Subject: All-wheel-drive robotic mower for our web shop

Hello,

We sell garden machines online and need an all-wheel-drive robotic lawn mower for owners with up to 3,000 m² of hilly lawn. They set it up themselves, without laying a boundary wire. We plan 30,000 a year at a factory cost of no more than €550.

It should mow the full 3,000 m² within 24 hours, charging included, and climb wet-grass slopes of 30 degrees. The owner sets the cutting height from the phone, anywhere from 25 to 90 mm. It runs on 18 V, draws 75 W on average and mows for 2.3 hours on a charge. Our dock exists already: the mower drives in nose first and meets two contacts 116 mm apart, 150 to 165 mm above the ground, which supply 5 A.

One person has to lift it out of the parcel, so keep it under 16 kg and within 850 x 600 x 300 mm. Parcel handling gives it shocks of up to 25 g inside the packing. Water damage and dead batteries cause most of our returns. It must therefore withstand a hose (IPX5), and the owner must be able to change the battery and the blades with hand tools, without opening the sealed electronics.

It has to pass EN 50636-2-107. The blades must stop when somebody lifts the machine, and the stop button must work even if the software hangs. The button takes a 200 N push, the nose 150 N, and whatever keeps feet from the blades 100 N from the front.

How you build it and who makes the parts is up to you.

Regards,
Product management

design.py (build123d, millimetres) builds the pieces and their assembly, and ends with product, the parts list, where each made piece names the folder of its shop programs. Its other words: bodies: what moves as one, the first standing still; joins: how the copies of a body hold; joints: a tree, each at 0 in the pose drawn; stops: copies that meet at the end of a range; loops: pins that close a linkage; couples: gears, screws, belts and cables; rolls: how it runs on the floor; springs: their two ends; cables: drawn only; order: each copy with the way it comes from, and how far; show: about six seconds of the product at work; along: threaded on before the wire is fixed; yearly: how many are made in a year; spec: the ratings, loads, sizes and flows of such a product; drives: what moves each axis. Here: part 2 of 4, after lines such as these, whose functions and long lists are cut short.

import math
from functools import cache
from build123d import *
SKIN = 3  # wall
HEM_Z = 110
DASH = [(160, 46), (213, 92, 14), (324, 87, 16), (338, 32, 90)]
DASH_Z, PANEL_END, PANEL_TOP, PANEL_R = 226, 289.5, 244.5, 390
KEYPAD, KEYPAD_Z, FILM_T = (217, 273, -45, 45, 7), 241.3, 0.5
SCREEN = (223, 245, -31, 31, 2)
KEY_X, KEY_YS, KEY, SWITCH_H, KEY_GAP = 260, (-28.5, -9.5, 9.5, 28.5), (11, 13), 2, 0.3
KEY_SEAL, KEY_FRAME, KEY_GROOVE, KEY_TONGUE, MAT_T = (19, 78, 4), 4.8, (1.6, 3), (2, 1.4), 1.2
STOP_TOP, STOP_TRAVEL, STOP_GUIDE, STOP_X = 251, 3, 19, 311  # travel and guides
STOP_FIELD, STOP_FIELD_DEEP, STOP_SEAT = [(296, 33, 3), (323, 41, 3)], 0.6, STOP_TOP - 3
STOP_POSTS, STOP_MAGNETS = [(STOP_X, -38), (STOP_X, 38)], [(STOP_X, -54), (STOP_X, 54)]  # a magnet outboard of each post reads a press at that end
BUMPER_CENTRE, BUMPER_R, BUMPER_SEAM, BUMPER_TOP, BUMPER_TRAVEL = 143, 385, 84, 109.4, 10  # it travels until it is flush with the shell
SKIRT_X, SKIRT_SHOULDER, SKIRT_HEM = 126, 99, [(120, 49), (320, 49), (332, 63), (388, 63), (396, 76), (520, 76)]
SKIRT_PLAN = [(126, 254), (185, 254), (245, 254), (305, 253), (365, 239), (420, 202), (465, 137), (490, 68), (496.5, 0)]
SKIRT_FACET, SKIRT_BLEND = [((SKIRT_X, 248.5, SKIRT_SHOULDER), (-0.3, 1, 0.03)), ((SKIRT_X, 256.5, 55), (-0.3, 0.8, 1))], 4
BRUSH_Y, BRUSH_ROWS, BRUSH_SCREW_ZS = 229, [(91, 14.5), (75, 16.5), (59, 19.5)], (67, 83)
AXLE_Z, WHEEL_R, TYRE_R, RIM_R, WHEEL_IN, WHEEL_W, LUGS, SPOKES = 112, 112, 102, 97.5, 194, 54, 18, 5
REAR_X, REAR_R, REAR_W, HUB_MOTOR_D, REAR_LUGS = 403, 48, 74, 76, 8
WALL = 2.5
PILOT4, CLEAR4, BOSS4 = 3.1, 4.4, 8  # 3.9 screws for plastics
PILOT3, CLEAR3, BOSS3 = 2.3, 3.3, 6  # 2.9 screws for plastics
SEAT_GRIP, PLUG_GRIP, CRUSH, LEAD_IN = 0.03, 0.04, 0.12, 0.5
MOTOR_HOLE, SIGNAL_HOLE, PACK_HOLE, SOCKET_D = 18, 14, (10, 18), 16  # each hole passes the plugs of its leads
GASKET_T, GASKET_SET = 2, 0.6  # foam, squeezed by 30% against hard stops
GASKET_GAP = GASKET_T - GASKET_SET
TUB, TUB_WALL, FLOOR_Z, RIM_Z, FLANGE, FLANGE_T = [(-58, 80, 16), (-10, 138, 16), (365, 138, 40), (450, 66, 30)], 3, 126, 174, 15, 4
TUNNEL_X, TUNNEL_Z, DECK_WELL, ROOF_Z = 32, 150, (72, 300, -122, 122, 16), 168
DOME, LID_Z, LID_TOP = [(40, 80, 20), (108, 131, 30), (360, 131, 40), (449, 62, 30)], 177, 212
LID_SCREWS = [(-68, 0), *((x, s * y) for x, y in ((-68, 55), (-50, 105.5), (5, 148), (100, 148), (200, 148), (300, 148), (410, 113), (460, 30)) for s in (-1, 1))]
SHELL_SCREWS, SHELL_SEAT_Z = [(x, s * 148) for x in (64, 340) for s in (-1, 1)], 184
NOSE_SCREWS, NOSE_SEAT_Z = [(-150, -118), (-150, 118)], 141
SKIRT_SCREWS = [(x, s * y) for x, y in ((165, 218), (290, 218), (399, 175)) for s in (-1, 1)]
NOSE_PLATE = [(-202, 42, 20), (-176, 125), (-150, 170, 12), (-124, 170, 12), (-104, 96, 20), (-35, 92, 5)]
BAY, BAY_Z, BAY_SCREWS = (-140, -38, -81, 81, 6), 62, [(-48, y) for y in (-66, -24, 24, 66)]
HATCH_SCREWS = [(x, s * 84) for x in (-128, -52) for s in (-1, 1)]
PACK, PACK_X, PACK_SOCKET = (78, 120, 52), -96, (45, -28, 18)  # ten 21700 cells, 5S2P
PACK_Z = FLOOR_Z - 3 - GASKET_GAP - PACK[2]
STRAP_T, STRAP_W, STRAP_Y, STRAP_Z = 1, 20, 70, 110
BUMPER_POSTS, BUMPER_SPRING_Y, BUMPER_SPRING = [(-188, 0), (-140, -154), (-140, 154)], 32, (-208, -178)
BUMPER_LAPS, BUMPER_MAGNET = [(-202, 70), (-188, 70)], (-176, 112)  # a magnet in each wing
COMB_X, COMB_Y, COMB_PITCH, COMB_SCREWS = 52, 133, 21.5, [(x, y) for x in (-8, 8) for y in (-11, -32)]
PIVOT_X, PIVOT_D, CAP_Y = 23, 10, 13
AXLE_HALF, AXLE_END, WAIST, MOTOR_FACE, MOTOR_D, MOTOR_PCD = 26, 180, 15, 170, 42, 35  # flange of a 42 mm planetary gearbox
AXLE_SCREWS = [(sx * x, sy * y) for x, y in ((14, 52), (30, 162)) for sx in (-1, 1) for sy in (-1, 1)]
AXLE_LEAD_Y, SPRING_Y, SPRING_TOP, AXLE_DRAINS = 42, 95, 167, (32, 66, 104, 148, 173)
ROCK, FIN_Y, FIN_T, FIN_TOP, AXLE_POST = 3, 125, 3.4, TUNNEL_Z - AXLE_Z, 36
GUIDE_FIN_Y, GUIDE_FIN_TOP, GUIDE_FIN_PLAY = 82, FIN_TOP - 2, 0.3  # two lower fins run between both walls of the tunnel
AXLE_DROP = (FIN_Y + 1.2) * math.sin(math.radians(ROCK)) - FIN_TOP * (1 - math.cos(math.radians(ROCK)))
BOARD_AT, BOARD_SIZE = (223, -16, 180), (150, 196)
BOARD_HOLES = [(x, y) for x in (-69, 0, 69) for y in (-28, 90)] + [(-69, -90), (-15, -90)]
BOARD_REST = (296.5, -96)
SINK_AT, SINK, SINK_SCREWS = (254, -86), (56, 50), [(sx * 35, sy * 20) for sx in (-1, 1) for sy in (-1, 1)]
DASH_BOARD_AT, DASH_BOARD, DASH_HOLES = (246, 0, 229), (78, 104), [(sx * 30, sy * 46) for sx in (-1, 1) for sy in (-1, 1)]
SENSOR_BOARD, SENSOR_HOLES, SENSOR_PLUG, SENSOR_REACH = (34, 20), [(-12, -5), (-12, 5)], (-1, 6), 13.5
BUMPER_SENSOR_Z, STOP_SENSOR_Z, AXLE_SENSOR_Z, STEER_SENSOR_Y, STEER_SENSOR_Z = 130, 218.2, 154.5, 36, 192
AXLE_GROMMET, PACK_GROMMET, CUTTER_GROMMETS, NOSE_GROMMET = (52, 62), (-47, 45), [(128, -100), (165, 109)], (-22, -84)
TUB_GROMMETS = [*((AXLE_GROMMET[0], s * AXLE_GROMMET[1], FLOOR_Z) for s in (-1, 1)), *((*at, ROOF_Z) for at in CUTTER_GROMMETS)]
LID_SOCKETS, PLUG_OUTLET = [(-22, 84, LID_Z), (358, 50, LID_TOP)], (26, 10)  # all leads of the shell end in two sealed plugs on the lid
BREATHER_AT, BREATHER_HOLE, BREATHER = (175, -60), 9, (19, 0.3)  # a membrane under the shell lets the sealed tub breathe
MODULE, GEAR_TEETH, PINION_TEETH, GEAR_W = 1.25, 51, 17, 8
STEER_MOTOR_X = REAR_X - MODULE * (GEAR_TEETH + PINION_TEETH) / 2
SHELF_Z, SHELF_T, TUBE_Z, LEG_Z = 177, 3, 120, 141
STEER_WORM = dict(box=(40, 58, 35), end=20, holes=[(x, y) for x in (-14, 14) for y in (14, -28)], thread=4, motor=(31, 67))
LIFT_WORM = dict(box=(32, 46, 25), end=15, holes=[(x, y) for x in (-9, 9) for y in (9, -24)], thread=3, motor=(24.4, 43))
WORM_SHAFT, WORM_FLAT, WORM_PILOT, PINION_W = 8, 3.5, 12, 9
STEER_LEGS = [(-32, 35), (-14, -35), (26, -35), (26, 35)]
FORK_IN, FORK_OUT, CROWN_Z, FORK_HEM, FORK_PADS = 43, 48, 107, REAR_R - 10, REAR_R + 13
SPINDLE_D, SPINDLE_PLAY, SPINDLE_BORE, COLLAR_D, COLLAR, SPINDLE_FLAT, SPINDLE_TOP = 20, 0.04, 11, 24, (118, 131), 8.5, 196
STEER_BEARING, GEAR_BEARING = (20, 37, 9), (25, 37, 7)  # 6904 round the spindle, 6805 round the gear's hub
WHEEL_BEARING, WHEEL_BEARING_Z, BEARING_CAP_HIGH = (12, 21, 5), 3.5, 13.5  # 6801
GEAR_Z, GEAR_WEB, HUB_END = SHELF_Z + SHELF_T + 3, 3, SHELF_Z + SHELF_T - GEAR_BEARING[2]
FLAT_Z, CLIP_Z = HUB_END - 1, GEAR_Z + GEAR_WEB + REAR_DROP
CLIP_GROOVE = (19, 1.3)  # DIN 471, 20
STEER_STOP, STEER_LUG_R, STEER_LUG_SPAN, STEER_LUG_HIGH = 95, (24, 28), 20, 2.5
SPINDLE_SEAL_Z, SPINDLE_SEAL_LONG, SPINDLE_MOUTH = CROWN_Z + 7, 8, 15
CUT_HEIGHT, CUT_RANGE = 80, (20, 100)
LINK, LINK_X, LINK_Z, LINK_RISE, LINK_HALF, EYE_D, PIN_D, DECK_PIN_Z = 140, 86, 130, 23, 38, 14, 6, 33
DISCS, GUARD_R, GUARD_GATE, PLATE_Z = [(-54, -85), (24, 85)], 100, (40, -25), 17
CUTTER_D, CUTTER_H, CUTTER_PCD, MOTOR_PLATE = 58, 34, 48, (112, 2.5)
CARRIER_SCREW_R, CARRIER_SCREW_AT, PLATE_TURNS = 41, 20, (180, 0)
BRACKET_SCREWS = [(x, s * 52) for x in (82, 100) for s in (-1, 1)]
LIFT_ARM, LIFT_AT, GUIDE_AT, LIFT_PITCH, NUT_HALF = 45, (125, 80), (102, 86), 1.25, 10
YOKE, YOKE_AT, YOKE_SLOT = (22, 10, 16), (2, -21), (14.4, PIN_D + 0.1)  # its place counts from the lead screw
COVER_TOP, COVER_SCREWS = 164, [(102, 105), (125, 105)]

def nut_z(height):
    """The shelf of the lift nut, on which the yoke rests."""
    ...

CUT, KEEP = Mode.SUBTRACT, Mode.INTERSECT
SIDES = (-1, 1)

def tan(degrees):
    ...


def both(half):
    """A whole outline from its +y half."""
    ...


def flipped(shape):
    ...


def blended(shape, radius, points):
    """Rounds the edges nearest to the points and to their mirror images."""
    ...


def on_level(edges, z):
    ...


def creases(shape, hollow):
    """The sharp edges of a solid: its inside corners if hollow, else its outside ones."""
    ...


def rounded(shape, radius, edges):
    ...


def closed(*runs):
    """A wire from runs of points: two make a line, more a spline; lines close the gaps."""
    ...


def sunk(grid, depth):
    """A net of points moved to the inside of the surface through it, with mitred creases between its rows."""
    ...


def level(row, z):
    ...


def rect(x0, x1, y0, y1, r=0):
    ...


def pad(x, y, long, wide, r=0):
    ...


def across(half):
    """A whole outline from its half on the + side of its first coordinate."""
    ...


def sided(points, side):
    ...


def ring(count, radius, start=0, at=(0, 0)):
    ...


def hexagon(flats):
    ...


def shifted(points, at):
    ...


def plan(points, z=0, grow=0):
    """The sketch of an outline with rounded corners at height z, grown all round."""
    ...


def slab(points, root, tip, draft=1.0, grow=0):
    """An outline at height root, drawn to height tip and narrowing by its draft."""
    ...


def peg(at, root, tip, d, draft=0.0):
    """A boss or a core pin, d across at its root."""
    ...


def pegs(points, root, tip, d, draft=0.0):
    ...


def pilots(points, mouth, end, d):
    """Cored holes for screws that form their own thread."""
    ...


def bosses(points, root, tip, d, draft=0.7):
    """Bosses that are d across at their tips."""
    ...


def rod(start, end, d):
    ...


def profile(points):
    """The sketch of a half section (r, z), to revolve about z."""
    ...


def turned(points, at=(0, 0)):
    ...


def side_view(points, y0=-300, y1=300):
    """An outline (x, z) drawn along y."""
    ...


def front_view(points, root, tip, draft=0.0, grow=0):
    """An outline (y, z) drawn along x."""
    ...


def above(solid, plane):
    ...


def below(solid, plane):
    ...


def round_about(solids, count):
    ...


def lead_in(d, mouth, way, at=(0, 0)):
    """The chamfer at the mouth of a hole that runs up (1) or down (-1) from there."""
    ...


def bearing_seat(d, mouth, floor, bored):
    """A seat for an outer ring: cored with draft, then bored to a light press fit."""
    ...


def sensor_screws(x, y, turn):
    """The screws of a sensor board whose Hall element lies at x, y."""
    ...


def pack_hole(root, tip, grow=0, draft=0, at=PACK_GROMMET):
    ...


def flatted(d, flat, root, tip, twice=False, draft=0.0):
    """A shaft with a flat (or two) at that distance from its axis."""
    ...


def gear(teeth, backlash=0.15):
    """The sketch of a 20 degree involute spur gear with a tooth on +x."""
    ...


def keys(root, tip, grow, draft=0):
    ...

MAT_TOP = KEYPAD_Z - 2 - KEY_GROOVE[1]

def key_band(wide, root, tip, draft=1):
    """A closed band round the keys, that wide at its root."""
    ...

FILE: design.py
def make_key_mat():
    base, (wide, high) = MAT_TOP, KEY_TONGUE
    with BuildPart() as mat:
        add([slab(pad(KEY_X, 0, *KEY_SEAL), base - MAT_T, base, 2, KEY_FRAME / 2), *keys(base - 0.5, KEYPAD_Z + 1.2, KEY_GROOVE[1] * tan(3), 3)])
        add([key_band(wide, base, base + high), key_band(wide - 2 * high * tan(1), base + high, base + high + LEAD_IN, 35)])
        add([*pegs([(KEY_X, y) for y in KEY_YS], base - 1, DASH_BOARD_AT[2] + 1.6 + SWITCH_H + KEY_GAP, 4, 3), *(slab(pad(KEY_X, s * 37, 12, 2.4), base - 1, DASH_BOARD_AT[2] + 1.6, 2) for s in SIDES)])
    return mat.part


def make_display():
    with BuildPart() as display:
        add([slab(rect(*SCREEN), DASH_BOARD_AT[2] + 1.6, KEYPAD_Z - 2.2, 0, 1.5), slab(rect(*SCREEN), KEYPAD_Z - 3, KEYPAD_Z - 0.3, 0)])
    return display.part


def make_stop_key():
    hem = DASH_Z + STOP_TRAVEL

    def form(depth):
        walls = slab(both(DASH), hem - bool(depth), 260, 2, -0.6 - depth) & slab(rect(PANEL_END + 0.8 + depth, 350, -100, 100), hem - 2, 260, 2)
        facets = [((0, 0, STOP_TOP), (0, 0, 1)), ((326, 0, STOP_TOP), (0.5, 0, 1)), ((293.5, 0, STOP_TOP), (-1, 0, 1)),
                  *(((0, s * y, z), (0, s * slope, 1)) for s in SIDES for y, z, slope in ((46, STOP_TOP, 0.12), (58, STOP_TOP - 1.5, 0.45)))]
        for at, way in facets:
            walls = below(walls, Plane(at, z_dir=way).offset(-depth))
        return walls

    ribs = [*(pad(STOP_X + s * 9.5, 0, 1.6, 200) for s in SIDES), *(pad(STOP_X, y, 80, 1.6) for y in (-22, 0, 22))]
    room = form(2)
    room = rounded(room, 1, [edge for edge in creases(room, False) if edge.center().Z > hem])
    with BuildPart() as key:
        add(form(0))
        chamfer(on_level(key.edges(), hem), 0.8)  # clears the rounded corners of its pocket
        add(below(room, Plane.XY.offset(STOP_SEAT)).cut(*(slab(rib, STOP_TOP, STOP_TOP - 15, 0.5) for rib in ribs)), mode=CUT)
        add([*pegs(STOP_POSTS, STOP_TOP - 1, DASH_Z - SKIN, 6.9, 0.6), *(boss & form(1) for boss in pegs(STOP_MAGNETS, STOP_TOP - 1, hem + 0.3, 10, 1))])
        add(slab(both(STOP_FIELD), STOP_TOP, STOP_TOP - STOP_FIELD_DEEP, 30), mode=CUT)
        add([*pilots(STOP_POSTS, DASH_Z - 4, DASH_Z + 12, PILOT3), *pegs(STOP_MAGNETS, hem, hem + 3.3, 6.1), *pegs(STOP_MAGNETS, hem, STOP_TOP - 3.5, 5, 1)], mode=CUT)
    return key.part


# ---------------------------------------------------------------- bumper, skirt and brushes
def bumper_form(depth, top=BUMPER_TOP):
    """The bumper's face is an arc in plan, with a bevel above it. Its wall tapers to the hem, so that the mould shuts off on a slope at its ends"""
    r = BUMPER_R - depth
    bevel = 8.5 if top == BUMPER_TOP else 11
    return turned([(0, 60), (r + 0.9 + depth * 0.6, 60), (r - 0.3 - depth * 0.16, 104 - depth * 0.6), (r - bevel + depth * 0.7, top - depth), (0, top - depth)], (BUMPER_CENTRE, 0))


def bumper_hem():
    return side_view([(-260, 95.5), (-155, 80), (-100, 80), (-100, 40), (-260, 40)])


def bumper_mount(at):
    """The collar round a slotted mount, its inside and its slot; the outer slots are wider, so that the bumper can swing when a corner is hit."""
    x, y = at[0] - BUMPER_TRAVEL / 2, at[1]
    plate = BUMPER_TOP - WALL
    return (slab(pad(x, y, 26 + BUMPER_TRAVEL, 26, 12.5), plate + 1, 72, 0.6), slab(pad(x, y, 22.4 + BUMPER_TRAVEL, 22.4, 10.7), 71, plate, 0.6),
            slab(pad(x, y, BOSS4 + 0.1 + BUMPER_TRAVEL, BOSS4 + (3.2 if y else 0.5), 4), plate - 1, BUMPER_TOP + 1, 0))


def bumper_rib(y, front, rear, foot, within):
    """A rib under the bumper that deepens from its face to the rear."""
    return slab(rect(front, rear, y - 1.1, y + 1.1), 118, foot, 0.6) & side_view([(front, 118), (front, 97), (rear, foot), (rear, 118)]) & within


def make_bumper_centre():
    seam, (front, rear), laps = BUMPER_SEAM - 0.3, BUMPER_SPRING, both(BUMPER_LAPS)
    brow = lambda depth: bumper_form(depth, 117.3) & front_view(across([(seam - 1 - depth, 100), (seam - 1 - depth, 109 - depth / 2), (72 - depth / 2, 117.3 - depth)]), -260, -200) \
        & turned([(BUMPER_R - 27 + depth, 100), (BUMPER_R + 17, 100), (BUMPER_R + 17, 120), (BUMPER_R - 26.4 + depth, 120)], (BUMPER_CENTRE, 0))
    troughs = lambda grow: [slab(rect(front, rear + 12, s * BUMPER_SPRING_Y - 5.6, s * BUMPER_SPRING_Y + 5.6), BUMPER_TOP - grow / 2 + (0.01 if not grow else 0), 98.4 - grow, 0.6, grow + 0.1) for s in SIDES]
    collar, bore, slot = bumper_mount(BUMPER_POSTS[0])
    with BuildPart() as bumper:
        add(bumper_form(0).fuse(brow(0)) & slab(both([(-260, seam), (-180, seam), (-158, 44, 8)]), 78, 120, 0.6))
        add([bumper_form(WALL).fuse(brow(WALL)), bumper_hem()], mode=CUT)
        add([collar, bumper_rib(0, -243, -209, 80, bumper_form(1).fuse(brow(1))), *troughs(2), *bosses(laps, BUMPER_TOP - 1, BUMPER_TOP + 10, BOSS4)])
        add([bore, slot, *troughs(0), *pilots(laps, 100, BUMPER_TOP + 11, PILOT4)], mode=CUT)
    return bumper.part


@cache
def make_bumper_wing(side):
    seam, plate = BUMPER_SEAM + 0.3, BUMPER_TOP - WALL
    bevel = Plane((0, 248, 104), z_dir=(0, 0.7, 1))
    ends = lambda depth: below(slab([(-300, 40), (-100, 40), (-100, 225), (-128, 249, 8), (-152, 249.5), (-300, 215)], 60, 115, 1.5 + 1.2 * depth, -depth / 3), bevel.offset(-depth))
    collar, bore, slot = bumper_mount(BUMPER_POSTS[2])
    with BuildPart() as wing:
        add(bumper_form(0) & ends(0) & slab([(-260, seam), (-180, seam), (-160, 132, 20), (-124, 138, 12), (-124, 176, 12), (-130, 200), (-130, 270), (-260, 270)], 78, 120, 0.6))
        add([bumper_form(WALL) & ends(WALL), bumper_hem()], mode=CUT)
        add([collar, slab(rect(-216, -182, 62, seam + 3, 3), plate, plate - WALL, 1), peg(BUMPER_MAGNET, BUMPER_TOP - 1, BUMPER_TOP + 12.8, 10, 1),
             *(slab(rect(x - 1, x + 1, 64, end), plate, plate - 14, 1) for x, end in ((-212, 118), (-195, BUMPER_POSTS[2][1]))),
             bumper_rib(seam + 5, -233, -184, 86, bumper_form(1)), bumper_rib(BUMPER_POSTS[2][1], -211, -161, 76, bumper_form(1))])
        add([bore, slot, *pegs(BUMPER_LAPS, 100, 110, CLEAR4), peg(BUMPER_MAGNET, BUMPER_TOP + 14, BUMPER_TOP + 9.8, 5.9), peg(BUMPER_MAGNET, BUMPER_TOP + 14, BUMPER_TOP, 5, 1)], mode=CUT)
    return wing.part if side > 0 else flipped(wing.part)


def skirt_facets(depth):
    """What the facet behind each wheel takes off the skirt; a foot stays below it."""
    corner = slab(rect(SKIRT_X - 10, SKIRT_X + 50, 240, 270), 40, 120, 0)
    for at, way in SKIRT_FACET:
        corner = above(corner, Plane(at, z_dir=way).offset(-depth))
    return [corner, flipped(corner)]


@cache
def skirt_blank():
    outline = both(SKIRT_PLAN)[::-1]
    inset = lambda by, z: level(sunk([[(x, y, 0) for x, y in outline], [(x, y, 9) for x, y in outline]], by)[0], z)
    square = lambda row, x: closed([Vector(x, p.Y, p.Z) if k in (0, len(row) - 1) else p for k, p in enumerate(row)])
    outer = Solid.make_loft([square(inset(by, z), SKIRT_X) for by, z in ((-3, 40), (0, SKIRT_SHOULDER), (23, HEM_Z))], ruled=True)
    inner = Solid.make_loft([square(inset(by, z), SKIRT_X + x) for by, z, x in ((-0.5, 39, 2.3), (2.5, SKIRT_SHOULDER - 1.7, 2.9), (23.6, HEM_Z - WALL, 3))], ruled=True)
    opening = Solid.make_loft([square(inset(by, z), SKIRT_X - 10) for by, z in ((44, 30), (45.5, 120))], ruled=True)
    with BuildPart() as skirt:
        add(blended(outer, SKIRT_BLEND, [(*SKIRT_PLAN[-1], SKIRT_SHOULDER)]).cut(*skirt_facets(0)))
        add([inner.cut(*skirt_facets(WALL)), opening, side_view([*SKIRT_HEM, (520, 20), (120, 20)]), *pegs(SKIRT_SCREWS, 100, 115, CLEAR4),
             peg((REAR_X, 0), 100, 115, 2 * FORK_OUT + 18, 1)], mode=CUT)
    return skirt.part


def brush_holes(side):
    """Screw holes and slots for the spikes, in an end wall of the skirt."""
    y, start, end = side * BRUSH_Y, SKIRT_X - 1, SKIRT_X + 4
    return [*(rod((start, y, z), (end, y, z), CLEAR3) for z in BRUSH_SCREW_ZS), *(front_view(pad(y, z, 31, 6.6, 2), start, end) for z, _ in BRUSH_ROWS)]


def make_skirt():
    with BuildPart() as skirt:
        add(skirt_blank())
        add([*brush_holes(1), *brush_holes(-1)], mode=CUT)
    return skirt.part


def make_brush():
    """Built with its spikes along z, from the face that lies on the skirt."""
    holes = [(0, z) for z in BRUSH_SCREW_ZS]
    with BuildPart() as brush:
        add(slab(rect(-17, 17, 53, 96, 3), 0, -2.5, 1))
        add([slab(pad(x, z, 4, 5.6, 1.7), -1, long, 2.5) for z, long in BRUSH_ROWS for x in (-12.5, -4.2, 4.2, 12.5)] + bosses(holes, -1, -8, BOSS3))
        add(pilots(holes, 1, -9, PILOT3), mode=CUT)
    return brush.part


# ---------------------------------------------------------------- wheels: z runs outward from the tyre's inner side
HUB_Z, HUB_TOP, HUB_HEX, HUB_FLANGE, SHAFT_D, SHAFT_END, SHAFT_FLAT = -5, 17, 20, (28, 3), 12, 10, 4.1  # hub and shaft
SHAFT_SEAT = SHAFT_D - 0.025  # 12 f7: the outer bearing slides on, so that no press force goes through the gearbox
RIM_WINDOW = [(44, 7, 4), (80, 18, 8)]
HUB_GRIP, HUB_NIP = 0.04, 0.3  # the rim is tight on the hexagon, and the washer squeezes its boss by the nip before it lands on the hub


def rim_outside():
    return [(0, HUB_Z), (22, HUB_Z), (34, -2), (RIM_R - 8, -1), (RIM_R - 0.5, 0), (RIM_R, WHEEL_W)]

def make_rim():
    bore, w = RIM_R - 2.3, WHEEL_W
    with BuildPart() as rim:
        revolve(profile([*rim_outside(), (bore - 0.1, w), (bore - 0.5, w - 2), (bore - 0.6, w - 6), (bore, w - 7.2),
                         (bore - 0.5, 2.8), (33.3, 0.8), (21.3, HUB_Z + 2.8), (14.3, HUB_Z + 2.8), (14, HUB_TOP), (0, HUB_TOP)]), Axis.Z)
        web = turned([(13, HUB_Z + 2), (21.5, HUB_Z + 2), (33.5, 0), (bore + 0.5, 2), (bore + 0.5, 24), (13, HUB_TOP - 3)])
        add(round_about([slab(rect(0, RIM_R, -1.1, 1.1), HUB_Z, 30, 0.6) & web], 2 * SPOKES))
        add([slab(hexagon(HUB_HEX - HUB_GRIP), HUB_Z - 1, HUB_TOP + 1, 0), slab(hexagon(HUB_HEX + 2 * LEAD_IN), HUB_Z, HUB_Z + 2 * LEAD_IN, 45)], mode=CUT)
        add([window.rotate(Axis.Z, -90 / SPOKES) for window in round_about([slab(both(RIM_WINDOW), -3, 4, 1)], SPOKES)], mode=CUT)
        add(pegs(ring(SPOKES, 80, 90 / SPOKES), -3, 4, 8), mode=CUT)  # drains, through which a screwdriver pushes the cover off
    return rim.part


def hub_bore(root, tip):
    return flatted(SHAFT_END + 0.1, SHAFT_FLAT + 0.05, root, tip, True)


def make_wheel_hub():
    """Takes the shaft's flats and the nut's force off the plastic; z = 0 lies on the shaft's shoulder."""
    (d, thick), high = HUB_FLANGE, HUB_FLANGE[1] + HUB_TOP - HUB_Z - HUB_NIP
    with BuildPart() as hub:
        add([peg((0, 0), 0, thick, d), slab(hexagon(HUB_HEX), thick, high, 0)])
        add(hub_bore(-1, high + 1), mode=CUT)
    return hub.part


def lug(root, tip, z, long, wide, lean=16):
    """A tread lug that stands on +x."""
    return slab(pad(0, z, long, wide, 1.5 + (tip - root) * tan(lean)), root, tip, lean).moved(Plane.YZ.location)


def make_tyre():
    w, half = WHEEL_W, 180 / LUGS
    with BuildPart() as tyre:
        revolve(profile([(RIM_R - 0.5, 0), (TYRE_R - 2, 0), (TYRE_R - 1, 4), (TYRE_R, w / 2), (TYRE_R - 1, w - 4), (TYRE_R - 2, w), (RIM_R, w)]), Axis.Z)
        twin = lug(TYRE_R - 2, WHEEL_R - 0.1, w / 2, 12, 33) - lug(WHEEL_R + 1, WHEEL_R - 4, w / 2, 30, 12, 0)
        add(round_about([*(lug(TYRE_R - 3, WHEEL_R - 1, z, 12, 13) for z in (8, w - 8)), twin.rotate(Axis.Z, half)], LUGS))
    return tyre.part


def make_wheel_cover():
    r, w, t = RIM_R - 3.1, WHEEL_W, 2
    mouth, floor = [(21.5, -8, 3), (77, -30, 5), (86, -2, 40), (80, 28, 5), (21.5, 10, 3)], [(26, -5, 2), (75, -23, 3), (80, -3, 20), (78, 10, 3), (26, 2, 2)]
    hub = lambda depth: [(24 - depth, w - 3.5 - depth), (20.5 - depth, w + 1 - depth), (19 - depth / 2, w + 2 - depth), (14, w + 2 - depth), (13, w + 0.5 - depth), (0, w + 1 - depth)]
    brim, bead, flat = w - 0.5 - t, w - 11, r + 0.1

    def pocket(grow):
        form = Solid.make_loft([plan(mouth, w + 2.5, grow).outer_wire(), plan(floor, w - 12 - grow, grow * 0.8).outer_wire()], ruled=True)
        return rounded(form, t / 2 + grow, on_level(form.edges(), w - 12 - grow))

    section = closed([(0, 0, w - 18), (r - 1.6, 0, w - 18)], [(r - 0.2 - t, 0, brim), (54, 0, w - 3.4), (16, 0, w - 6)], [(0, 0, w - 6)])
    room = Solid.revolve(Face(section), 360, Axis.Z).rotate(Axis.Z, 180 / SPOKES).cut(*round_about([pocket(t)], SPOKES))
    with BuildPart() as cover:
        revolve(profile([(0, w - 17), (r - 0.2, w - 17), (r + 0.7, bead), (r + 0.7, w - 7.6), (r, w - 6.2), (r - 0.2, w - 0.5), (60, w - 1), *hub(0)]), Axis.Z)
        add(rounded(room, t / 2, [edge for edge in creases(room, False) if edge.center().Z > w - 10]), mode=CUT)
        add(turned([(0, w - 18), (22.5, w - 18), *hub(t)]), mode=CUT)
        add(round_about([pocket(0) - slab([(20, -2.4), (85, -12), (85, -8.6), (20, 0.6)], w - 13, w - 8.5, 6)], SPOKES), mode=CUT)
        add(side_view([(flat - 0.1, bead - 7), (flat, bead), (flat - 0.08, bead + 6), (r + 2, bead + 6), (r + 2, bead - 7)]), mode=CUT)  # a flat in the bead keeps the gate's scar off the rim
    return cover.part


def make_rear_tyre():
    """Built about its middle."""
    r, half = HUB_MOTOR_D / 2, REAR_W / 2
    with BuildPart() as tyre:
        add(turned([(r, -half), (r + 3, -half), (r + 5, -6), (r + 5, 6), (r + 3, half), (r, half)]).rotate(Axis.Z, 90 / REAR_LUGS + 1))
        twin = lug(r + 2, REAR_R - 0.2, 0, 14, 36, 20) - lug(REAR_R + 1, REAR_R - 2.5, 0, 30, 14, 0)
        add(round_about([*(lug(r + 1.5, REAR_R - 1.5, s * (half - 9), 13, 16, 20).rotate(Axis.Z, 180 / REAR_LUGS) for s in SIDES), twin], REAR_LUGS))
    return tyre.part


# ---------------------------------------------------------------- tub, lid and battery box
def tub_wells(grow):
    """The tunnel over the axle and the well over the deck, as they press into the tub."""
    low, radius = FLOOR_Z - 4, TUB_WALL / 2 + grow
    tunnel = side_view([(-TUNNEL_X - grow - 1, low), (-TUNNEL_X - grow, TUNNEL_Z + grow), (TUNNEL_X + grow, TUNNEL_Z + grow), (TUNNEL_X + grow + 1, low)], -170, 170)
    well = slab(rect(*DECK_WELL), low, ROOF_Z + grow, 1.5, grow + 1)
    return [rounded(tunnel, radius, tunnel.edges().filter_by(Axis.Y).group_by(Axis.Z)[-1]), rounded(well, radius, on_level(well.edges(), ROOF_Z + grow))]


def tub_form(depth, top):
    """The tub's outside, or the room that lies depth inside it, with the pockets of the axle's springs."""
    pockets = pegs([(0, s * SPRING_Y) for s in SIDES], TUNNEL_Z - 1, SPRING_TOP + depth, 17 + 2 * depth, 2)
    form = slab(both(TUB), top, FLOOR_Z + depth, 1.5, -depth).cut(*tub_wells(depth), *(rounded(p, 1 + depth, on_level(p.edges(), SPRING_TOP + depth)) for p in pockets))
    return rounded(form, 1.5 * TUB_WALL - depth, [edge for edge in creases(form, False) if edge.center().Z < top - 1])


def saddles(grow):
    return [slab(pad(s * PIVOT_X, 0, 14, 40, 3), TUNNEL_Z + 1 - grow * 2, AXLE_Z - grow, 1, grow + 0.3) for s in SIDES]


def cap_screws():
    return [(sx * PIVOT_X, sy * CAP_Y) for sx in SIDES for sy in SIDES]


def pivot_groove():
    return rod((-PIVOT_X - 4.7, 0, AXLE_Z), (PIVOT_X + 4.7, 0, AXLE_Z), PIVOT_D + 0.5)


def comb_screws():
    return [(COMB_X + x, s * (COMB_Y + y)) for x, y in COMB_SCREWS for s in SIDES]


def lift_motor_screws():
    return shifted(LIFT_WORM["holes"], LIFT_AT)


SEAL_OUT = 1.5


def make_tub():
    outline, inside, roof = both(TUB), FLOOR_Z + TUB_WALL, ROOF_Z + TUB_WALL
    under = [(BAY_SCREWS + comb_screws(), FLOOR_Z, 14), (BRACKET_SCREWS, ROOF_Z, 12)]
    axle_sensor = sensor_screws(0, 0, -90)
    legs, sink, board = shifted(STEER_LEGS, (REAR_X, 0)), shifted(SINK_SCREWS, SINK_AT), shifted(BOARD_HOLES, BOARD_AT)
    stop_z = nut_z(CUT_RANGE[1]) + NUT_HALF
    with BuildPart() as tub:
        add([tub_form(0, RIM_Z - 1), slab(outline, RIM_Z, RIM_Z - FLANGE_T, 1, FLANGE)])
        fillet(on_level(creases(tub.part, True), RIM_Z - FLANGE_T), TUB_WALL / 2)
        add([*saddles(0), *bosses(LID_SCREWS, RIM_Z - 1, RIM_Z - 14, BOSS4)])
        add(tub_form(TUB_WALL, RIM_Z + 1), mode=CUT)
        add([s - rod((-40, 0, AXLE_Z), (40, 0, AXLE_Z), PIVOT_D + 5.4) for s in saddles(-2.5)], mode=CUT)
        add([*(b for at, z, deep in under for b in bosses(at, z + 1, z + deep + 2, BOSS4)), *bosses(cap_screws(), AXLE_Z + 1, AXLE_Z + 17, BOSS4 + 1.4),
             *bosses(legs, inside - 1, LEG_Z, BOSS4), peg((REAR_X, 0), inside - 1, inside + 7, 50.6, 1), *bosses(board, roof - 1, BOARD_AT[2], BOSS3),
             slab(pad(*BOARD_REST, 2.4, 20), roof - 1, BOARD_AT[2], 1),
             *bosses(sink, ROOF_Z + 1, ROOF_Z - 10, BOSS3), *bosses([LIFT_AT], ROOF_Z + 1, stop_z, 11),
             *bosses(shifted([(0, YOKE_AT[1])], LIFT_AT), ROOF_Z + 1, nut_z(CUT_RANGE[1]) + YOKE[2], 4), *bosses([GUIDE_AT], roof - 1, roof + 11, 11),
             *bosses(axle_sensor, TUNNEL_Z + 1, TUNNEL_Z - 6, BOSS3), *bosses(axle_sensor, TUNNEL_Z + 2, AXLE_SENSOR_Z, BOSS3),
             *bosses(COVER_SCREWS, ROOF_Z + 1, COVER_TOP, BOSS4), *bosses(COVER_SCREWS, roof - 1, COVER_TOP + 14, BOSS4)])
        floor_ribs = [*(rect(DECK_WELL[1] + 2, 470, s * 35 - 1.1, s * 35 + 1.1) for s in SIDES), pad(legs[0][0], 0, 2.2, 300)]
        add([*(slab(rib, inside - 1, inside + 10, 1) & slab(outline, RIM_Z, FLOOR_Z, 1.5, -1) for rib in floor_ribs),
             *(slab(rib, roof - 1, roof + 8, 1) for rib in (pad(91, 0, 2.2, 210), pad(146, 0, 2.2, 240), rect(91, 146, 96, 98.2))),
             *pegs(sink + lift_motor_screws(), roof - 1, roof + GASKET_GAP, 5.6)])
        add(plan_band(outline, SEAL_OUT, 3.8, RIM_Z + 1, RIM_Z - 2.3), mode=CUT)
        add([*(p for at, z, deep in under for p in pilots(at, z - 1, z + deep, PILOT4)), *pilots(cap_screws(), AXLE_Z - 1, AXLE_Z + 14.5, PILOT4), pivot_groove(),
             *pilots(LID_SCREWS, RIM_Z + 1, RIM_Z - 15, PILOT4), *pegs(SHELL_SCREWS, RIM_Z + 1, RIM_Z - 5, CLEAR4), *pilots(legs, LEG_Z + 1, FLOOR_Z + 1.8, PILOT4),
             *pilots(board, BOARD_AT[2] + 1, roof - 0.5, PILOT3), *pilots(sink, roof + 2, ROOF_Z - 8, PILOT3), slab(pad(*SINK_AT, *SINK, 3), roof + 1, ROOF_Z - 1, 0),
             peg((REAR_X, 0), FLOOR_Z - 1, inside + 8, 42.9), peg((REAR_X, 0), inside + 8, inside + 2, 45.6, 0.6),
             *(peg(g, g[2] - 1, g[2] + 4, MOTOR_HOLE) for g in TUB_GROMMETS), pack_hole(FLOOR_Z - 1, inside + 1), pack_hole(inside, inside + 2, 1.4, -2),
             *pilots(axle_sensor, AXLE_SENSOR_Z + 0.5, TUNNEL_Z - 4.2, PILOT3), *pilots(COVER_SCREWS, COVER_TOP - 1, COVER_TOP + 12, PILOT4),
             peg(LIFT_AT, stop_z - 1, roof + 1, 8.5), *pegs(lift_motor_screws(), ROOF_Z - 0.01, roof + 2, 3.4), peg(GUIDE_AT, ROOF_Z - 1, roof + 9, PIN_D - 0.05)], mode=CUT)
    return tub.part


def plan_band(outline, out, wide, root, tip):
    return slab(outline, root, tip, 1, out + wide / 2) - slab(outline, root, tip, -1, out - wide / 2)


def make_lid_seal():
    path = plan(both(TUB), RIM_Z - 0.8, SEAL_OUT).outer_wire()
    with BuildPart() as seal:
        sweep(Face(Wire.make_circle(1.5, Plane(path @ 0, z_dir=path % 0))), path)
    return seal.part


def make_lid():
    dome, wall = both(DOME), LID_Z - RIM_Z
    with BuildPart() as lid:
        add([slab(both(TUB), RIM_Z, LID_Z, 1, FLANGE), slab(dome, LID_Z - 1, LID_TOP, 18)])
        add(slab(dome, RIM_Z - 1, LID_TOP - wall, 18, -1.9), mode=CUT)
        fillet(creases(lid.part, True), wall / 2)
        fillet([*on_level(lid.edges(), LID_TOP), *lid.faces().sort_by(Axis.Z)[0].inner_wires()[0].edges()], 1.5 * wall)
        ribs = [slab(rect(x - 0.9, x + 0.9, -140, 140), LID_TOP, LID_TOP - 9, 0.6) & slab(dome, RIM_Z - 1, LID_TOP - 2, 18, -1) for x in (145, 205, 280, 325)]
        add([*ribs, *bosses(SHELL_SCREWS, LID_Z - 1, SHELL_SEAT_Z, 9)])
        add([*pegs(LID_SCREWS + SHELL_SCREWS, RIM_Z - 1, SHELL_SEAT_Z + 1, CLEAR4), peg(NOSE_GROMMET, RIM_Z - 1, LID_Z + 1, SIGNAL_HOLE),
             *(peg(g, g[2] - 4, g[2] + 1, SOCKET_D + 0.3) for g in LID_SOCKETS), peg(BREATHER_AT, LID_TOP - 4, LID_TOP + 1, BREATHER_HOLE)], mode=CUT)
    return lid.part


def make_battery_box():
    top, under, bay, wall = FLOOR_Z, FLOOR_Z - 3, rect(*BAY), 2.6
    room = slab(bay, BAY_Z - 1, under, 0.6, -wall)
    straps, sensor = [(PACK_X, s * STRAP_Y) for s in SIDES], [p for s in SIDES for p in sensor_screws(BUMPER_MAGNET[0], s * BUMPER_MAGNET[1], 90 * s)]
    slide = BUMPER_TOP - WALL - 0.3
    ribs = [slab(rect(PACK_X + s * (PACK[0] / 2 + 0.1), end, y - 1.2, y + 1.2), under + 1, under - 30, 0.6) for s, end in zip(SIDES, BAY) for y in (-45, -10, 10)]
    with BuildPart() as box:
        add([slab(both(NOSE_PLATE), top, under, 1), slab(bay, under + 1, BAY_Z, 0.6)])
        fillet(creases(box.part, True), wall / 2)
        add(bosses(HATCH_SCREWS, under + 1, BAY_Z, 8.6, 0.6))
        add(rounded(room, wall / 2, on_level(room.edges(), under)).cut(*bosses(straps, top, STRAP_Z, BOSS4), *ribs), mode=CUT)
        add([*bosses(NOSE_SCREWS, top - 1, NOSE_SEAT_Z, 13.5, 1), *bosses(sensor, top - 1, BUMPER_SENSOR_Z, BOSS3), *bosses(sensor, under + 1, under - 3.5, BOSS3),
             *bosses(BUMPER_POSTS, under + 1, BUMPER_TOP + 0.3, 12),
             *bosses(BUMPER_POSTS, BUMPER_TOP + 1, slide, BOSS4, 0.6),
             *(slab(rect(BUMPER_SPRING[1], BUMPER_SPRING[1] + 3.4, s * BUMPER_SPRING_Y - 5, s * BUMPER_SPRING_Y + 5), under + 1, 99.5, 0.6, 0.2) for s in SIDES),
             *(slab(rect(BUMPER_SPRING[0] + BUMPER_TRAVEL + 3, BUMPER_SPRING[1] + 1, s * BUMPER_SPRING_Y - 1.1, s * BUMPER_SPRING_Y + 1.1), under + 1, 109, 0.6) for s in SIDES),
             *(slab(sided([(-172, 40), (-170, 39), (-128, 160), (-130, 161)], s), top - 1, top + 8, 0.6) for s in SIDES),
             *(slab(sided([(-132, 30), (-130, 29), (-108, 88), (-110, 89)], s), top - 1, top + 8, 0.6) for s in SIDES)])
        add([*pegs(NOSE_SCREWS, under - 1, NOSE_SEAT_Z - 3, 9.6, 1), *pegs(NOSE_SCREWS, NOSE_SEAT_Z - 4, NOSE_SEAT_Z + 1, CLEAR4), *pilots(sensor, top + 4.5, top - 4.7, PILOT3 + 0.2),
             *pilots(BUMPER_POSTS, slide - 1, top + 1, PILOT4), *pegs(BUMPER_POSTS, top + 1, under - 2.5, 7.5, 2), *pilots(straps, STRAP_Z - 1, under + 1, PILOT4),
             *pilots(HATCH_SCREWS, BAY_Z - 1, BAY_Z + 14, PILOT4), *pegs(HATCH_SCREWS, top + 1, BAY_Z + 16, 5.4, 0.6),
             *pegs(BAY_SCREWS, under - 1, top + 1, CLEAR4), pack_hole(under - 1, top + 1), pack_hole(under, under - 2, 0.7, -2)], mode=CUT)  # with a flat seat for the grommet
    return box.part


HATCH_Z = BAY_Z - GASKET_T + 0.75


def make_hatch():
    bay = rect(*BAY)
    with BuildPart() as hatch:
        add([slab(bay, HATCH_Z, HATCH_Z - 3, 1, 1), *pegs(HATCH_SCREWS, HATCH_Z, HATCH_Z - 3, 11.6, 1), *pegs(HATCH_SCREWS, HATCH_Z - 1, BAY_Z, 6.8)])
        add([plan_band(bay, -7, 2, HATCH_Z - 1, HATCH_Z + 5), *(slab(rect(BAY[0] + 7, BAY[1] - 7, y - 0.9, y + 0.9), HATCH_Z - 1, HATCH_Z + 4, 1) for y in (-36, 0, 36))])
        add([*pegs(HATCH_SCREWS, HATCH_Z - 4, BAY_Z + 1, CLEAR4), peg((BAY[0] - 9, 0), HATCH_Z - 3, HATCH_Z - 1.2, 24, 10)], mode=CUT)
    return hatch.part


def make_hatch_gasket():
    with BuildPart() as gasket:
        add([slab(rect(*BAY), 0, GASKET_T, 0, 0.8), *pegs(HATCH_SCREWS, 0, GASKET_T, 11.4)])
        add([slab(rect(*BAY), 0, GASKET_T, 0, -5.4), *pegs(HATCH_SCREWS, 0, GASKET_T, 7)], mode=CUT)
    return gasket.part


def make_battery():
    x, y, z = PACK_SOCKET
    with BuildPart() as pack:
        add(slab(pad(0, 0, *PACK[:2], 4), 0, PACK[2], 0))
        add(slab(pad(x - 1, y, 12, 18, 1), z, z + 12, 0))
        add(slab(pad(x, y, 5.2, 12, 1), z, z + 6.5, 0), mode=CUT)
    return pack.part


def make_battery_plug():
    """z = 0 is the mouth of the pack's socket, which faces the hatch."""
    with BuildPart() as plug:
        add([slab(pad(0, 0, 8.4, 15, 1.5), -14, 0, 0), slab(pad(0, 0, 5.2 + PLUG_GRIP, 12, 1), 0, 6, 0)])
    return plug.part


def make_battery_pad():
    with BuildPart() as foam:
        extrude(plan(pad(0, 0, PACK[0] - 18, PACK[1] - 20, 6)), GASKET_T)
    return foam.part


STRAP_RISE, STRAP_SIDE, STRAP_END, STRAP_BEND = STRAP_Z - PACK_Z, PACK[1] / 2 + 1.5, STRAP_Y + 6, 1


def make_strap():
    """A hat section; z = 0 is the underside of its middle."""
    t, r = STRAP_T, STRAP_BEND
    half = [(STRAP_SIDE + t, 0, r + t), (STRAP_SIDE + t, STRAP_RISE, r), (STRAP_END, STRAP_RISE), (STRAP_END, STRAP_RISE + t), (STRAP_SIDE, STRAP_RISE + t, r + t), (STRAP_SIDE, t, r)]
    with BuildPart() as strap:
        add(front_view(across(half), -STRAP_W / 2, STRAP_W / 2))
        add(pegs([(0, s * STRAP_Y) for s in SIDES], STRAP_RISE - 1, STRAP_RISE + 2, CLEAR4), mode=CUT)
    return strap.part


def make_comb():
    top, hem, tips, web = FLOOR_Z, 66, 51, 3
    finger = lambda root: side_view(across([(root, top), (5, hem), (4.4, tips)]))
    with BuildPart() as comb:
        add(slab(pad(0, 0, web, 106), top, hem, 0.6))
        add([slab(pad(0, k * COMB_PITCH, 40, 4.4), top, tips, 0.6) & finger(6 if k > 0 else 15) for k in range(-2, 3)])
        fillet([edge for edge in creases(comb.part, True) if edge.center().Z > hem + 1], web / 2)
        add(slab(pad(0, -COMB_PITCH, 36, 56, 2), top, top - 3, 1))
        fillet(on_level(creases(comb.part, True), top - 3), web / 2 - 0.2)
        add(pegs(COMB_SCREWS, top + 1, top - 4, CLEAR4), mode=CUT)
        add(pegs([(0, k * COMB_PITCH) for k in range(-2, 3)], top + 1, top - 9, 3.4, 1.5), mode=CUT)  # the roots of the fingers are cored out
    return comb.part


def make_heat_sink():
    """z = 0 is the face of its flange on the gasket."""
    long, wide = SINK
    with BuildPart() as sink:
        add([slab(pad(0, 0, long + 24, wide + 10, 5), 0, 3, 1.5), slab(pad(0, 0, long - 4, wide - 6, 3), 2, SINK_TOP, 3)])
        add([slab(pad(x, 0, 3.2, wide - 3), 1, -20, 2) for x in range(-24, 25, 8)])
        add([*pegs(SINK_SCREWS, 4, -1, 3.7, 2), slab(pad(0, 0, *PAD[:2], 2), SINK_TOP + 1, SINK_TOP - PAD_SUNK, 3, 0.2)], mode=CUT)
    return sink.part


SINK_Z = ROOF_Z + TUB_WALL + GASKET_GAP
PAD, PAD_SUNK, PAD_SET = (46, 38, 2), 1.1, 0.3
SINK_TOP = BOARD_AT[2] - SINK_Z - PAD[2] + PAD_SET + PAD_SUNK


def make_sink_gasket():
    with BuildPart() as gasket:
        extrude(plan(pad(0, 0, SINK[0] + 24, SINK[1] + 10, 5)), GASKET_T)
        add([slab(pad(0, 0, *SINK, 3), 0, GASKET_T, 0), *pegs(SINK_SCREWS, 0, GASKET_T, 5.8)], mode=CUT)
    return gasket.part


def make_thermal_pad():
    return slab(pad(0, 0, *PAD[:2], 2), 0, PAD[2], 0)


def bare_board(size, holes):
    with BuildPart() as board:
        extrude(plan(pad(0, 0, *size, 2)), 1.6)
        add(pegs(holes, 0, 1.6, 3.2), mode=CUT)
    return board.part


def make_main_board():
    return bare_board(BOARD_SIZE, BOARD_HOLES)


def make_display_board():
    return bare_board(DASH_BOARD, DASH_HOLES)


def make_sensor_board():
    return bare_board(SENSOR_BOARD, SENSOR_HOLES)


# ---------------------------------------------------------------- front axle, about its pivot
BUSH_D, BUSH_LONG, BUSH_RIB_Y = 12, 9, 6.5


def axle_half(side):
    """The upper (1) or lower (-1) half of the housing."""
    right = [(WAIST, 22, 3), (AXLE_HALF, 36, 6), (AXLE_HALF, AXLE_END, 4.5)]
    outline = across([*sided(right, -1)[::-1], *right])
    high, room = side * AXLE_HALF, side * (AXLE_HALF - WALL)
    webs = [slab(rect(-30, 30, s * y - 1.3, s * y + 1.3), high, -side, 0.6) for y in (MOTOR_FACE - 1.35, FIN_Y, GUIDE_FIN_Y) for s in SIDES]
    inner, ears = [p for p in AXLE_SCREWS if abs(p[0]) < AXLE_HALF], [p for p in AXLE_SCREWS if abs(p[0]) > AXLE_HALF]
    seats = [slab(rect(s * (WAIST - BUSH_LONG + 1), s * WAIST, y - 1.2, y + 1.2), high, -side, 0.6) for s in SIDES for y in (-BUSH_RIB_Y, 0, BUSH_RIB_Y)]
    cells = [rounded(cell, WALL / 2, [edge for edge in creases(cell, False) if edge.center().Z * side > 0]) for cell in slab(outline, -side, room, 0.7, -WALL).cut(*webs).solids()]
    with BuildPart() as half:
        add(slab(outline, 0, high, 0.7))
        fillet(on_level(half.edges(), high), 1.5 * WALL)
        add(pegs(ears, 0, side * (14 if side > 0 else 4), 9.4, 0.7))
        if side > 0:  # the guide fins follow the tunnel's draft, and take the reaction of driving and braking to its walls; all fins clear its rounded corners
            flanks = side_view(across([(TUNNEL_X - GUIDE_FIN_PLAY + FIN_TOP * tan(2), 0), (TUNNEL_X - GUIDE_FIN_PLAY, FIN_TOP)]))
            fins = [slab(pad(0, s * FIN_Y, 2 * TUNNEL_X + 0.4, FIN_T), 0, FIN_TOP, 0.7) for s in SIDES]
            fins += [slab(pad(0, s * GUIDE_FIN_Y, 3 * TUNNEL_X, FIN_T), 0, GUIDE_FIN_TOP, 0.7) & flanks for s in SIDES]
            add([rounded(fin, 2, fin.edges().filter_by(Axis.Y).group_by(Axis.Z)[-1]) for fin in fins])
            fillet([edge for edge in creases(half.part, True) if any(abs(abs(edge.center().Y) - y) < FIN_T for y in (FIN_Y, GUIDE_FIN_Y))], WALL / 2)
        add([cell.cut(*seats, *bosses(inner, high, -side, BOSS4 if side > 0 else 12.5)) for cell in cells], mode=CUT)
        if side > 0:
            add([*bosses([(0, s * SPRING_Y) for s in SIDES], high - 1, high + 4, 10.8, 3), peg((0, 0), high - 1, AXLE_POST, 10, 1)])
            add([peg((0, 0), AXLE_POST + 1, AXLE_POST - 3, 6.1), peg((0, 0), AXLE_POST + 1, high, 5, 1)], mode=CUT)
            add([*pilots(ears, -1, 15, PILOT4), *pilots(inner, -1, room, PILOT4), *pegs([(0, s * SPRING_Y) for s in SIDES], room - 1, high + 1.5, 6, 2)], mode=CUT)
        else:
            add([*pegs(AXLE_SCREWS, 1, -5, CLEAR4), *pegs(inner, high - 1, -4, 9, 0.7), *pegs([(0, s * y) for y in AXLE_DRAINS for s in SIDES], high - 1, room + 1, 5)], mode=CUT)
        add([rod((0, -MOTOR_FACE - 1, 0), (0, MOTOR_FACE + 1, 0), MOTOR_D + 0.1) - slab(pad(0, 0, 60, 140), -30, 30, 0), rod((-20, 0, 0), (20, 0, 0), BUSH_D),
             *(rod((0, s * (AXLE_END - 4), 0), (0, s * (AXLE_END + 1), 0), 26.4) for s in SIDES), *(rod((20, s * AXLE_LEAD_Y, 0), (30, s * AXLE_LEAD_Y, 0), 5.2) for s in SIDES)], mode=CUT)
    return half.part


def make_axle_upper():
    return axle_half(1)


def make_axle_lower():
    return axle_half(-1)


def make_pivot_bush():
    with BuildPart() as bush:
        revolve(profile([(PIVOT_D / 2 + 0.04, 0.3 - BUSH_LONG), (PIVOT_D / 2 + 0.3, -BUSH_LONG), (BUSH_D / 2, -BUSH_LONG), (BUSH_D / 2, 0), (9, 0), (9, 1), (PIVOT_D / 2 + 0.04, 1)]), Axis.Z)
    return bush.part


def make_pivot_cap():
    """For the rear saddle, about the pivot's middle. The pin drops to the floor of its slot."""
    holes = [(PIVOT_X, s * CAP_Y) for s in SIDES]
    r, floor = PIVOT_D / 2, -AXLE_DROP - PIVOT_D / 2
    with BuildPart() as cap:
        add([slab(pad(PIVOT_X, 0, 13.2, 39, 3), 0, -4, 1), slab(pad(PIVOT_X, 0, 11, 16.6), -1, floor - 3, 1),
             *(slab(pad(PIVOT_X + s * 5.2, 0, 2.6, 30), -1, floor - 6, 0.7) for s in SIDES)])
        add(side_view([(0, 0), (PIVOT_X - 6.6, 0), (PIVOT_X - 6.6 + 20 * tan(4), -20), (0, -20)]), mode=CUT)  # the mould shuts off on this slope round the slot
        add(front_view(across([(r + 0.08, floor, r - 0.1), (r + 0.25, 1)]), 0, PIVOT_X + 5) & slab(rect(-10, PIVOT_X + 4.7, -10, 10), 1, floor - 1, 0.6), mode=CUT)
        add(pegs(holes, 1, -5, CLEAR4), mode=CUT)
    return cap.part


def make_bearing_cap(bored=True):
    """z = 0 is the gearmotor's face. One bore takes the gearmotor's spigot and the bearing; the square rim keys the gearmotor into the housing."""
    square, deep = pad(0, 0, 2 * (AXLE_HALF - WALL) - 0.9, 2 * (AXLE_HALF - WALL), 2), AXLE_END - WALL - MOTOR_FACE - 0.5
    seat, mouth = WHEEL_BEARING[1], WHEEL_BEARING_Z + WHEEL_BEARING[2] + LEAD_IN
    with BuildPart() as cap:
        add(slab(square, 0, deep, 0.7))
        chamfer([*on_level(cap.edges(), 0), *on_level(cap.edges(), deep)], 0.8)  # clears the rounded corners of the housing
        add(slab(square, deep + 1, 3, 1, -2), mode=CUT)
        add(peg((0, 0), 1, BEARING_CAP_HIGH, 26.2, 0.6))
        add([bearing_seat(seat, mouth, -1, bored), peg((0, 0), BEARING_CAP_HIGH + 0.5, mouth, 22, 0.6), *pegs(ring(4, MOTOR_PCD / 2, 45), -1, 4, CLEAR4)], mode=CUT)
        add([lead_in(seat, 0, 1), lead_in(seat - 0.2, mouth, -1), lead_in(22, BEARING_CAP_HIGH, -1)], mode=CUT)
    return cap.part


def make_gearmotor_case():
    spigot, top = (WHEEL_BEARING[1] - 2 * SEAT_GRIP) / 2, WHEEL_BEARING_Z
    with BuildPart() as case:
        revolve(profile([(0, -104), (19, -104), (21, -102), (21, -53), (20, -53), (20, -51), (21, -51), (21, 0), (spigot, 0), (spigot, top - 0.3), (spigot - 0.3, top), (9.3, top), (9.3, top - 0.5),
                         (6.05, top - 0.5), (6.05, -12), (0, -12)]), Axis.Z)
        add(pegs(ring(4, MOTOR_PCD / 2, 45), 0, -9, 4), mode=CUT)
    return case.part


WHEEL_SEAT = WHEEL_IN + HUB_Z - HUB_FLANGE[1] - MOTOR_FACE
WHEEL_NUT = WHEEL_IN + HUB_TOP - MOTOR_FACE


def make_gearmotor_shaft():
    with BuildPart() as shaft:
        revolve(profile([(0, -11.9), (SHAFT_SEAT / 2, -11.9), (SHAFT_SEAT / 2, WHEEL_SEAT - 0.3), (SHAFT_SEAT / 2 - 0.3, WHEEL_SEAT), (0, WHEEL_SEAT)]), Axis.Z)
        add([flatted(SHAFT_END, SHAFT_FLAT, WHEEL_SEAT, WHEEL_NUT - 1, True), peg((0, 0), WHEEL_NUT - 1, WHEEL_NUT + 14.5, 8)])
    return shaft.part


# ---------------------------------------------------------------- steering, about its axis
AXLE_D, AXLE_FLAT, AXLE_TIP = 10, 4, 63

def make_fork(machined=True):
    hem = FORK_HEM
    with BuildPart() as fork:
        add([slab(pad(0, 0, 38, 2 * FORK_OUT + 3, 2), CROWN_Z, CROWN_Z + 4, 3), peg((0, 0), CROWN_Z + 1, COLLAR[0], 31, 3)])
        add([side_view([(-19, CROWN_Z), (-12, hem), (12, hem), (19, CROWN_Z)]) & front_view([(s * y, z) for y, z in ((FORK_IN - 1.3, CROWN_Z), (FORK_IN - 0.3, hem), (FORK_OUT + 0.3, hem), (FORK_OUT + 1.5, CROWN_Z))], -30, 30) for s in SIDES])
        add([side_view([(-1.5, CROWN_Z + 1), (-1.1, COLLAR[0] - 1), (1.1, COLLAR[0] - 1), (1.5, CROWN_Z + 1)]) & front_view(across([(FORK_OUT, CROWN_Z + 1), (FORK_OUT - 1, CROWN_Z + 4.5), (14, COLLAR[0] - 1)]), -5, 5)])
        lips = front_view([(13, CROWN_Z + 1), (13.3, CROWN_Z - 4.5), (33, CROWN_Z - 4.5), (38.6, CROWN_Z - 10), (39.3, FORK_PADS + 1), (FORK_IN + 1, FORK_PADS + 1), (FORK_IN + 1, CROWN_Z + 1)], -6, 6)
        add((lips & slab(pad(0, 30, 9.4, 60), CROWN_Z + 1, FORK_PADS, 1)) - slab(pad(0, 30, 4.3, 60), FORK_PADS, CROWN_Z + 2, 0.6))  # the motor's lead is bedded in this channel
        add(side_view([(-AXLE_FLAT - 0.4, hem - 1), (-AXLE_FLAT - 0.1, REAR_R + 3.1), (-2.4, REAR_R + 5), (2.4, REAR_R + 5), (AXLE_FLAT + 0.1, REAR_R + 3.1), (AXLE_FLAT + 0.4, hem - 1)]), mode=CUT)
        if machined:
            add([peg((0, 0), CROWN_Z - 1, COLLAR[0] + 1, SPINDLE_D - 0.03), *(slab(rect(-30, 30, s * a, s * b), hem - 1, FORK_PADS, 0) for s in SIDES for a, b in ((30, FORK_IN), (FORK_OUT, 60)))], mode=CUT)
        else:
            add(peg((0, 0), CROWN_Z - 1, COLLAR[0] + 1, SPINDLE_D - 0.5, 2), mode=CUT)
    return fork.part


def spindle_profile():
    r, stem, big, (groove, wide) = SPINDLE_D / 2, (SPINDLE_D - SPINDLE_PLAY) / 2, COLLAR_D / 2, CLIP_GROOVE
    return [(r - 0.5, CROWN_Z), (r, CROWN_Z + 0.5), (r, COLLAR[0]), (big, COLLAR[0]), (big, COLLAR[1] - 1), (big - 0.5, COLLAR[1]), (stem, COLLAR[1]),
            (stem, CLIP_Z), (groove / 2, CLIP_Z), (groove / 2, CLIP_Z + wide), (stem, CLIP_Z + wide), (stem, SPINDLE_TOP - 0.5), (stem - 0.5, SPINDLE_TOP)]


def make_spindle():
    with BuildPart() as spindle:
        revolve(profile([(SPINDLE_BORE / 2, CROWN_Z), *spindle_profile(), (SPINDLE_BORE / 2, SPINDLE_TOP)]), Axis.Z)
        add([slab(rect(SPINDLE_FLAT, 15, -15, 15), FLAT_Z, SPINDLE_TOP + 1, 0), peg((0, 0), SPINDLE_TOP, SPINDLE_TOP - 3, SPINDLE_MOUTH, 45)], mode=CUT)
    return spindle.part


def steer_sensor_screws():
    return [p for s in SIDES for p in sensor_screws(0, s * (STEER_SENSOR_Y - SENSOR_REACH), -90 * s)]


def steer_motor_screws():
    return shifted(STEER_WORM["holes"], (STEER_MOTOR_X - REAR_X, 0))


def steer_lug(middle, root, way):
    """A stop with radial ends that stands up (1) or hangs down (-1) from its root."""
    (inner, outer), half = STEER_LUG_R, STEER_LUG_SPAN / 2
    corners = [ring(1, r, middle + turn)[0] for r, turn in ((inner, -half), (outer, -half), (outer, half), (inner, half))]
    return slab(corners, root, root + way * STEER_LUG_HIGH)


def make_steering_housing(bored=True):
    top, (_, seat, wide), sensor = SHELF_Z + SHELF_T, STEER_BEARING, steer_sensor_screws()
    with BuildPart() as housing:
        add([slab([(-63, -35, 8), (-40, -45, 10), (-12, -56, 6), (12, -56, 6), (36, -45, 10), (36, 45, 10), (12, 56, 6), (-12, 56, 6), (-40, 45, 10), (-63, 20, 8)], top, SHELF_Z, 1),
             peg((0, 0), SHELF_Z + 1, TUBE_Z, 43.3, 0.6), *bosses(STEER_LEGS, SHELF_Z + 1, LEG_Z, 13, 0.7), *bosses(sensor, top - 1, STEER_SENSOR_Z, BOSS3)])
        add([slab(rect(0, math.hypot(x, y), -1.1, 1.1), SHELF_Z + 1, LEG_Z + 12, 0.6).rotate(Axis.Z, math.degrees(math.atan2(y, x))) for x, y in STEER_LEGS])
        add([steer_lug(s * (STEER_STOP + STEER_LUG_SPAN), top, 1) for s in SIDES])
        add([peg((0, 0), TUBE_Z, COLLAR[1] - LEAD_IN, 38, 0.6), bearing_seat(seat, COLLAR[1] - LEAD_IN, COLLAR[1] + wide, bored), peg((0, 0), HUB_END, COLLAR[1] + wide, 35.6, 1), bearing_seat(seat, top, HUB_END, bored),
             lead_in(38, TUBE_Z, 1), lead_in(seat - 0.3, COLLAR[1] - LEAD_IN, 1), lead_in(seat, top, -1),
             *pegs(STEER_LEGS, top + 1, LEG_Z + 3, 9.4, 0.7), *pegs(STEER_LEGS, LEG_Z - 1, LEG_Z + 4, CLEAR4), *pilots(sensor, STEER_SENSOR_Z + 0.5, top, PILOT3 + 0.25),
             peg((STEER_MOTOR_X - REAR_X, 0), SHELF_Z - 1, top + 1, WORM_PILOT + 0.2), *pegs(steer_motor_screws(), SHELF_Z - 1, top + 1, CLEAR4)], mode=CUT)
    return housing.part


GEAR_MAGNET = (0, 22)


def make_steering_gear():
    """Its hub is pressed into the upper bearing on crush ribs, and the spindle slides in it."""
    hub, end, shoulder = (GEAR_BEARING[0] - 0.16) / 2, HUB_END - GEAR_Z, SHELF_Z + SHELF_T - GEAR_Z
    hollow = peg((0, 0), GEAR_W, GEAR_WEB, 55, 2)
    with BuildPart() as wheel:
        extrude(gear(GEAR_TEETH), GEAR_W, dir=(0, 0, 1))
        add(rounded(hollow, 1.5, on_level(hollow.edges(), GEAR_WEB)).cut(peg(GEAR_MAGNET, 0, GEAR_W, 9.4, 1)), mode=CUT)
        revolve(profile([(0, end), (hub - 0.3, end), (hub, end + 0.3), (hub, shoulder), (hub + 1, shoulder), (hub + 1.1, 1), (0, 1)]), Axis.Z)
        fillet(on_level(creases(wheel.part, True), 0), GEAR_WEB / 2)
        add(steer_lug(0, 0, -1))
        add([turned([(0, end + 0.3), (0.7, end + 0.3), (1, end + 1.3), (1, shoulder), (0, shoulder)], at) for at in ring(8, GEAR_BEARING[0] / 2 + CRUSH - 1, 22.5)])
        add([flatted(SPINDLE_D + 0.48, SPINDLE_FLAT + 0.27, end, GEAR_WEB, draft=0.6), peg(GEAR_MAGNET, GEAR_W + 1, GEAR_W - 3, 6.1)], mode=CUT)
    return wheel.part


def pinion_bore(root, tip):
    return flatted(WORM_SHAFT + 0.1, WORM_FLAT + 0.05, root, tip)


def make_pinion():
    with BuildPart() as pinion:
        extrude(gear(PINION_TEETH), PINION_W, dir=(0, 0, 1))
        add(pinion_bore(-1, PINION_W + 1), mode=CUT)
    return pinion.part


def worm_outline(worm):
    (wide, long, _), end = worm["box"], worm["end"]
    return rect(-wide / 2, wide / 2, end - long, end, 3)


def worm_motor_case(worm):
    """z = 0 is the face round its shaft; the motor points along -y."""
    (_, long, high), (d, reach) = worm["box"], worm["motor"]
    neck = worm["end"] - long
    with BuildPart() as case:
        add([slab(worm_outline(worm), 0, -high, 0), rod((0, neck, -high / 2), (0, neck - reach, -high / 2), d), peg((0, 0), 0, 1.2, WORM_PILOT)])
        add([peg((0, 0), 2, -10, WORM_SHAFT + 0.1), *pegs(worm["holes"], 0, -8, worm["thread"])], mode=CUT)
    return case.part


PINION_Z = GEAR_Z + GEAR_W - PINION_W


def make_steering_motor_shaft():
    return peg((0, 0), -9.9, PINION_Z - SHELF_Z, WORM_SHAFT) + flatted(WORM_SHAFT, WORM_FLAT, PINION_Z - SHELF_Z, 15)


def make_hub_motor_axle():
    """z is its axis."""
    with BuildPart() as axle:
        add([peg((0, 0), -FORK_IN, FORK_IN, 15), peg((0, 0), -28, 28, 64), flatted(AXLE_D, AXLE_FLAT, -AXLE_TIP, AXLE_TIP, True)])
    return axle.part


def make_hub_motor_shell():
    half = REAR_W / 2
    with BuildPart() as shell:
        revolve(profile([(7.55, -half), (HUB_MOTOR_D / 2, -half), (HUB_MOTOR_D / 2, half), (7.55, half), (7.55, 28.1), (32.5, 28.1), (32.5, -28.1), (7.55, -28.1)]), Axis.Z)
    return shell.part


# ---------------------------------------------------------------- deck, about the blade plane under its pins
def deck_outline(radius):
    (x0, y0), (x1, y1) = DISCS
    turn = math.degrees(math.atan2(y1 - y0, x1 - x0))
    points = pad(0, 0, math.dist(*DISCS) + 2 * radius, 2 * radius + 0.2, radius)
    return [(*tuple(Vector(x, y).rotate(Axis.Z, turn) + Vector(x0 + x1, y0 + y1) / 2)[:2], r) for x, y, r in points]


def cutter_screws():
    return [p for at in DISCS for p in ring(4, CUTTER_PCD / 2, 45, at)]


def carrier_screws():
    return [p for at, turn in zip(DISCS, PLATE_TURNS) for p in ring(3, CARRIER_SCREW_R, CARRIER_SCREW_AT + turn, at)]


def make_deck_guard():
    top = PLATE_Z + 3
    with BuildPart() as guard:
        add(slab(deck_outline(GUARD_R), -4, top, 3))
        fillet(on_level(guard.edges(), top), 1.5 * WALL)
        add(slab(deck_outline(GUARD_R), -5, PLATE_Z, 3, -WALL), mode=CUT)
        fillet(creases(guard.part, True), 1.5)
        add([*pegs(DISCS, 11, top + 1, CUTTER_D + 0.5), *pegs(carrier_screws(), 11, top + 1, CLEAR4)], mode=CUT)
    return guard.part
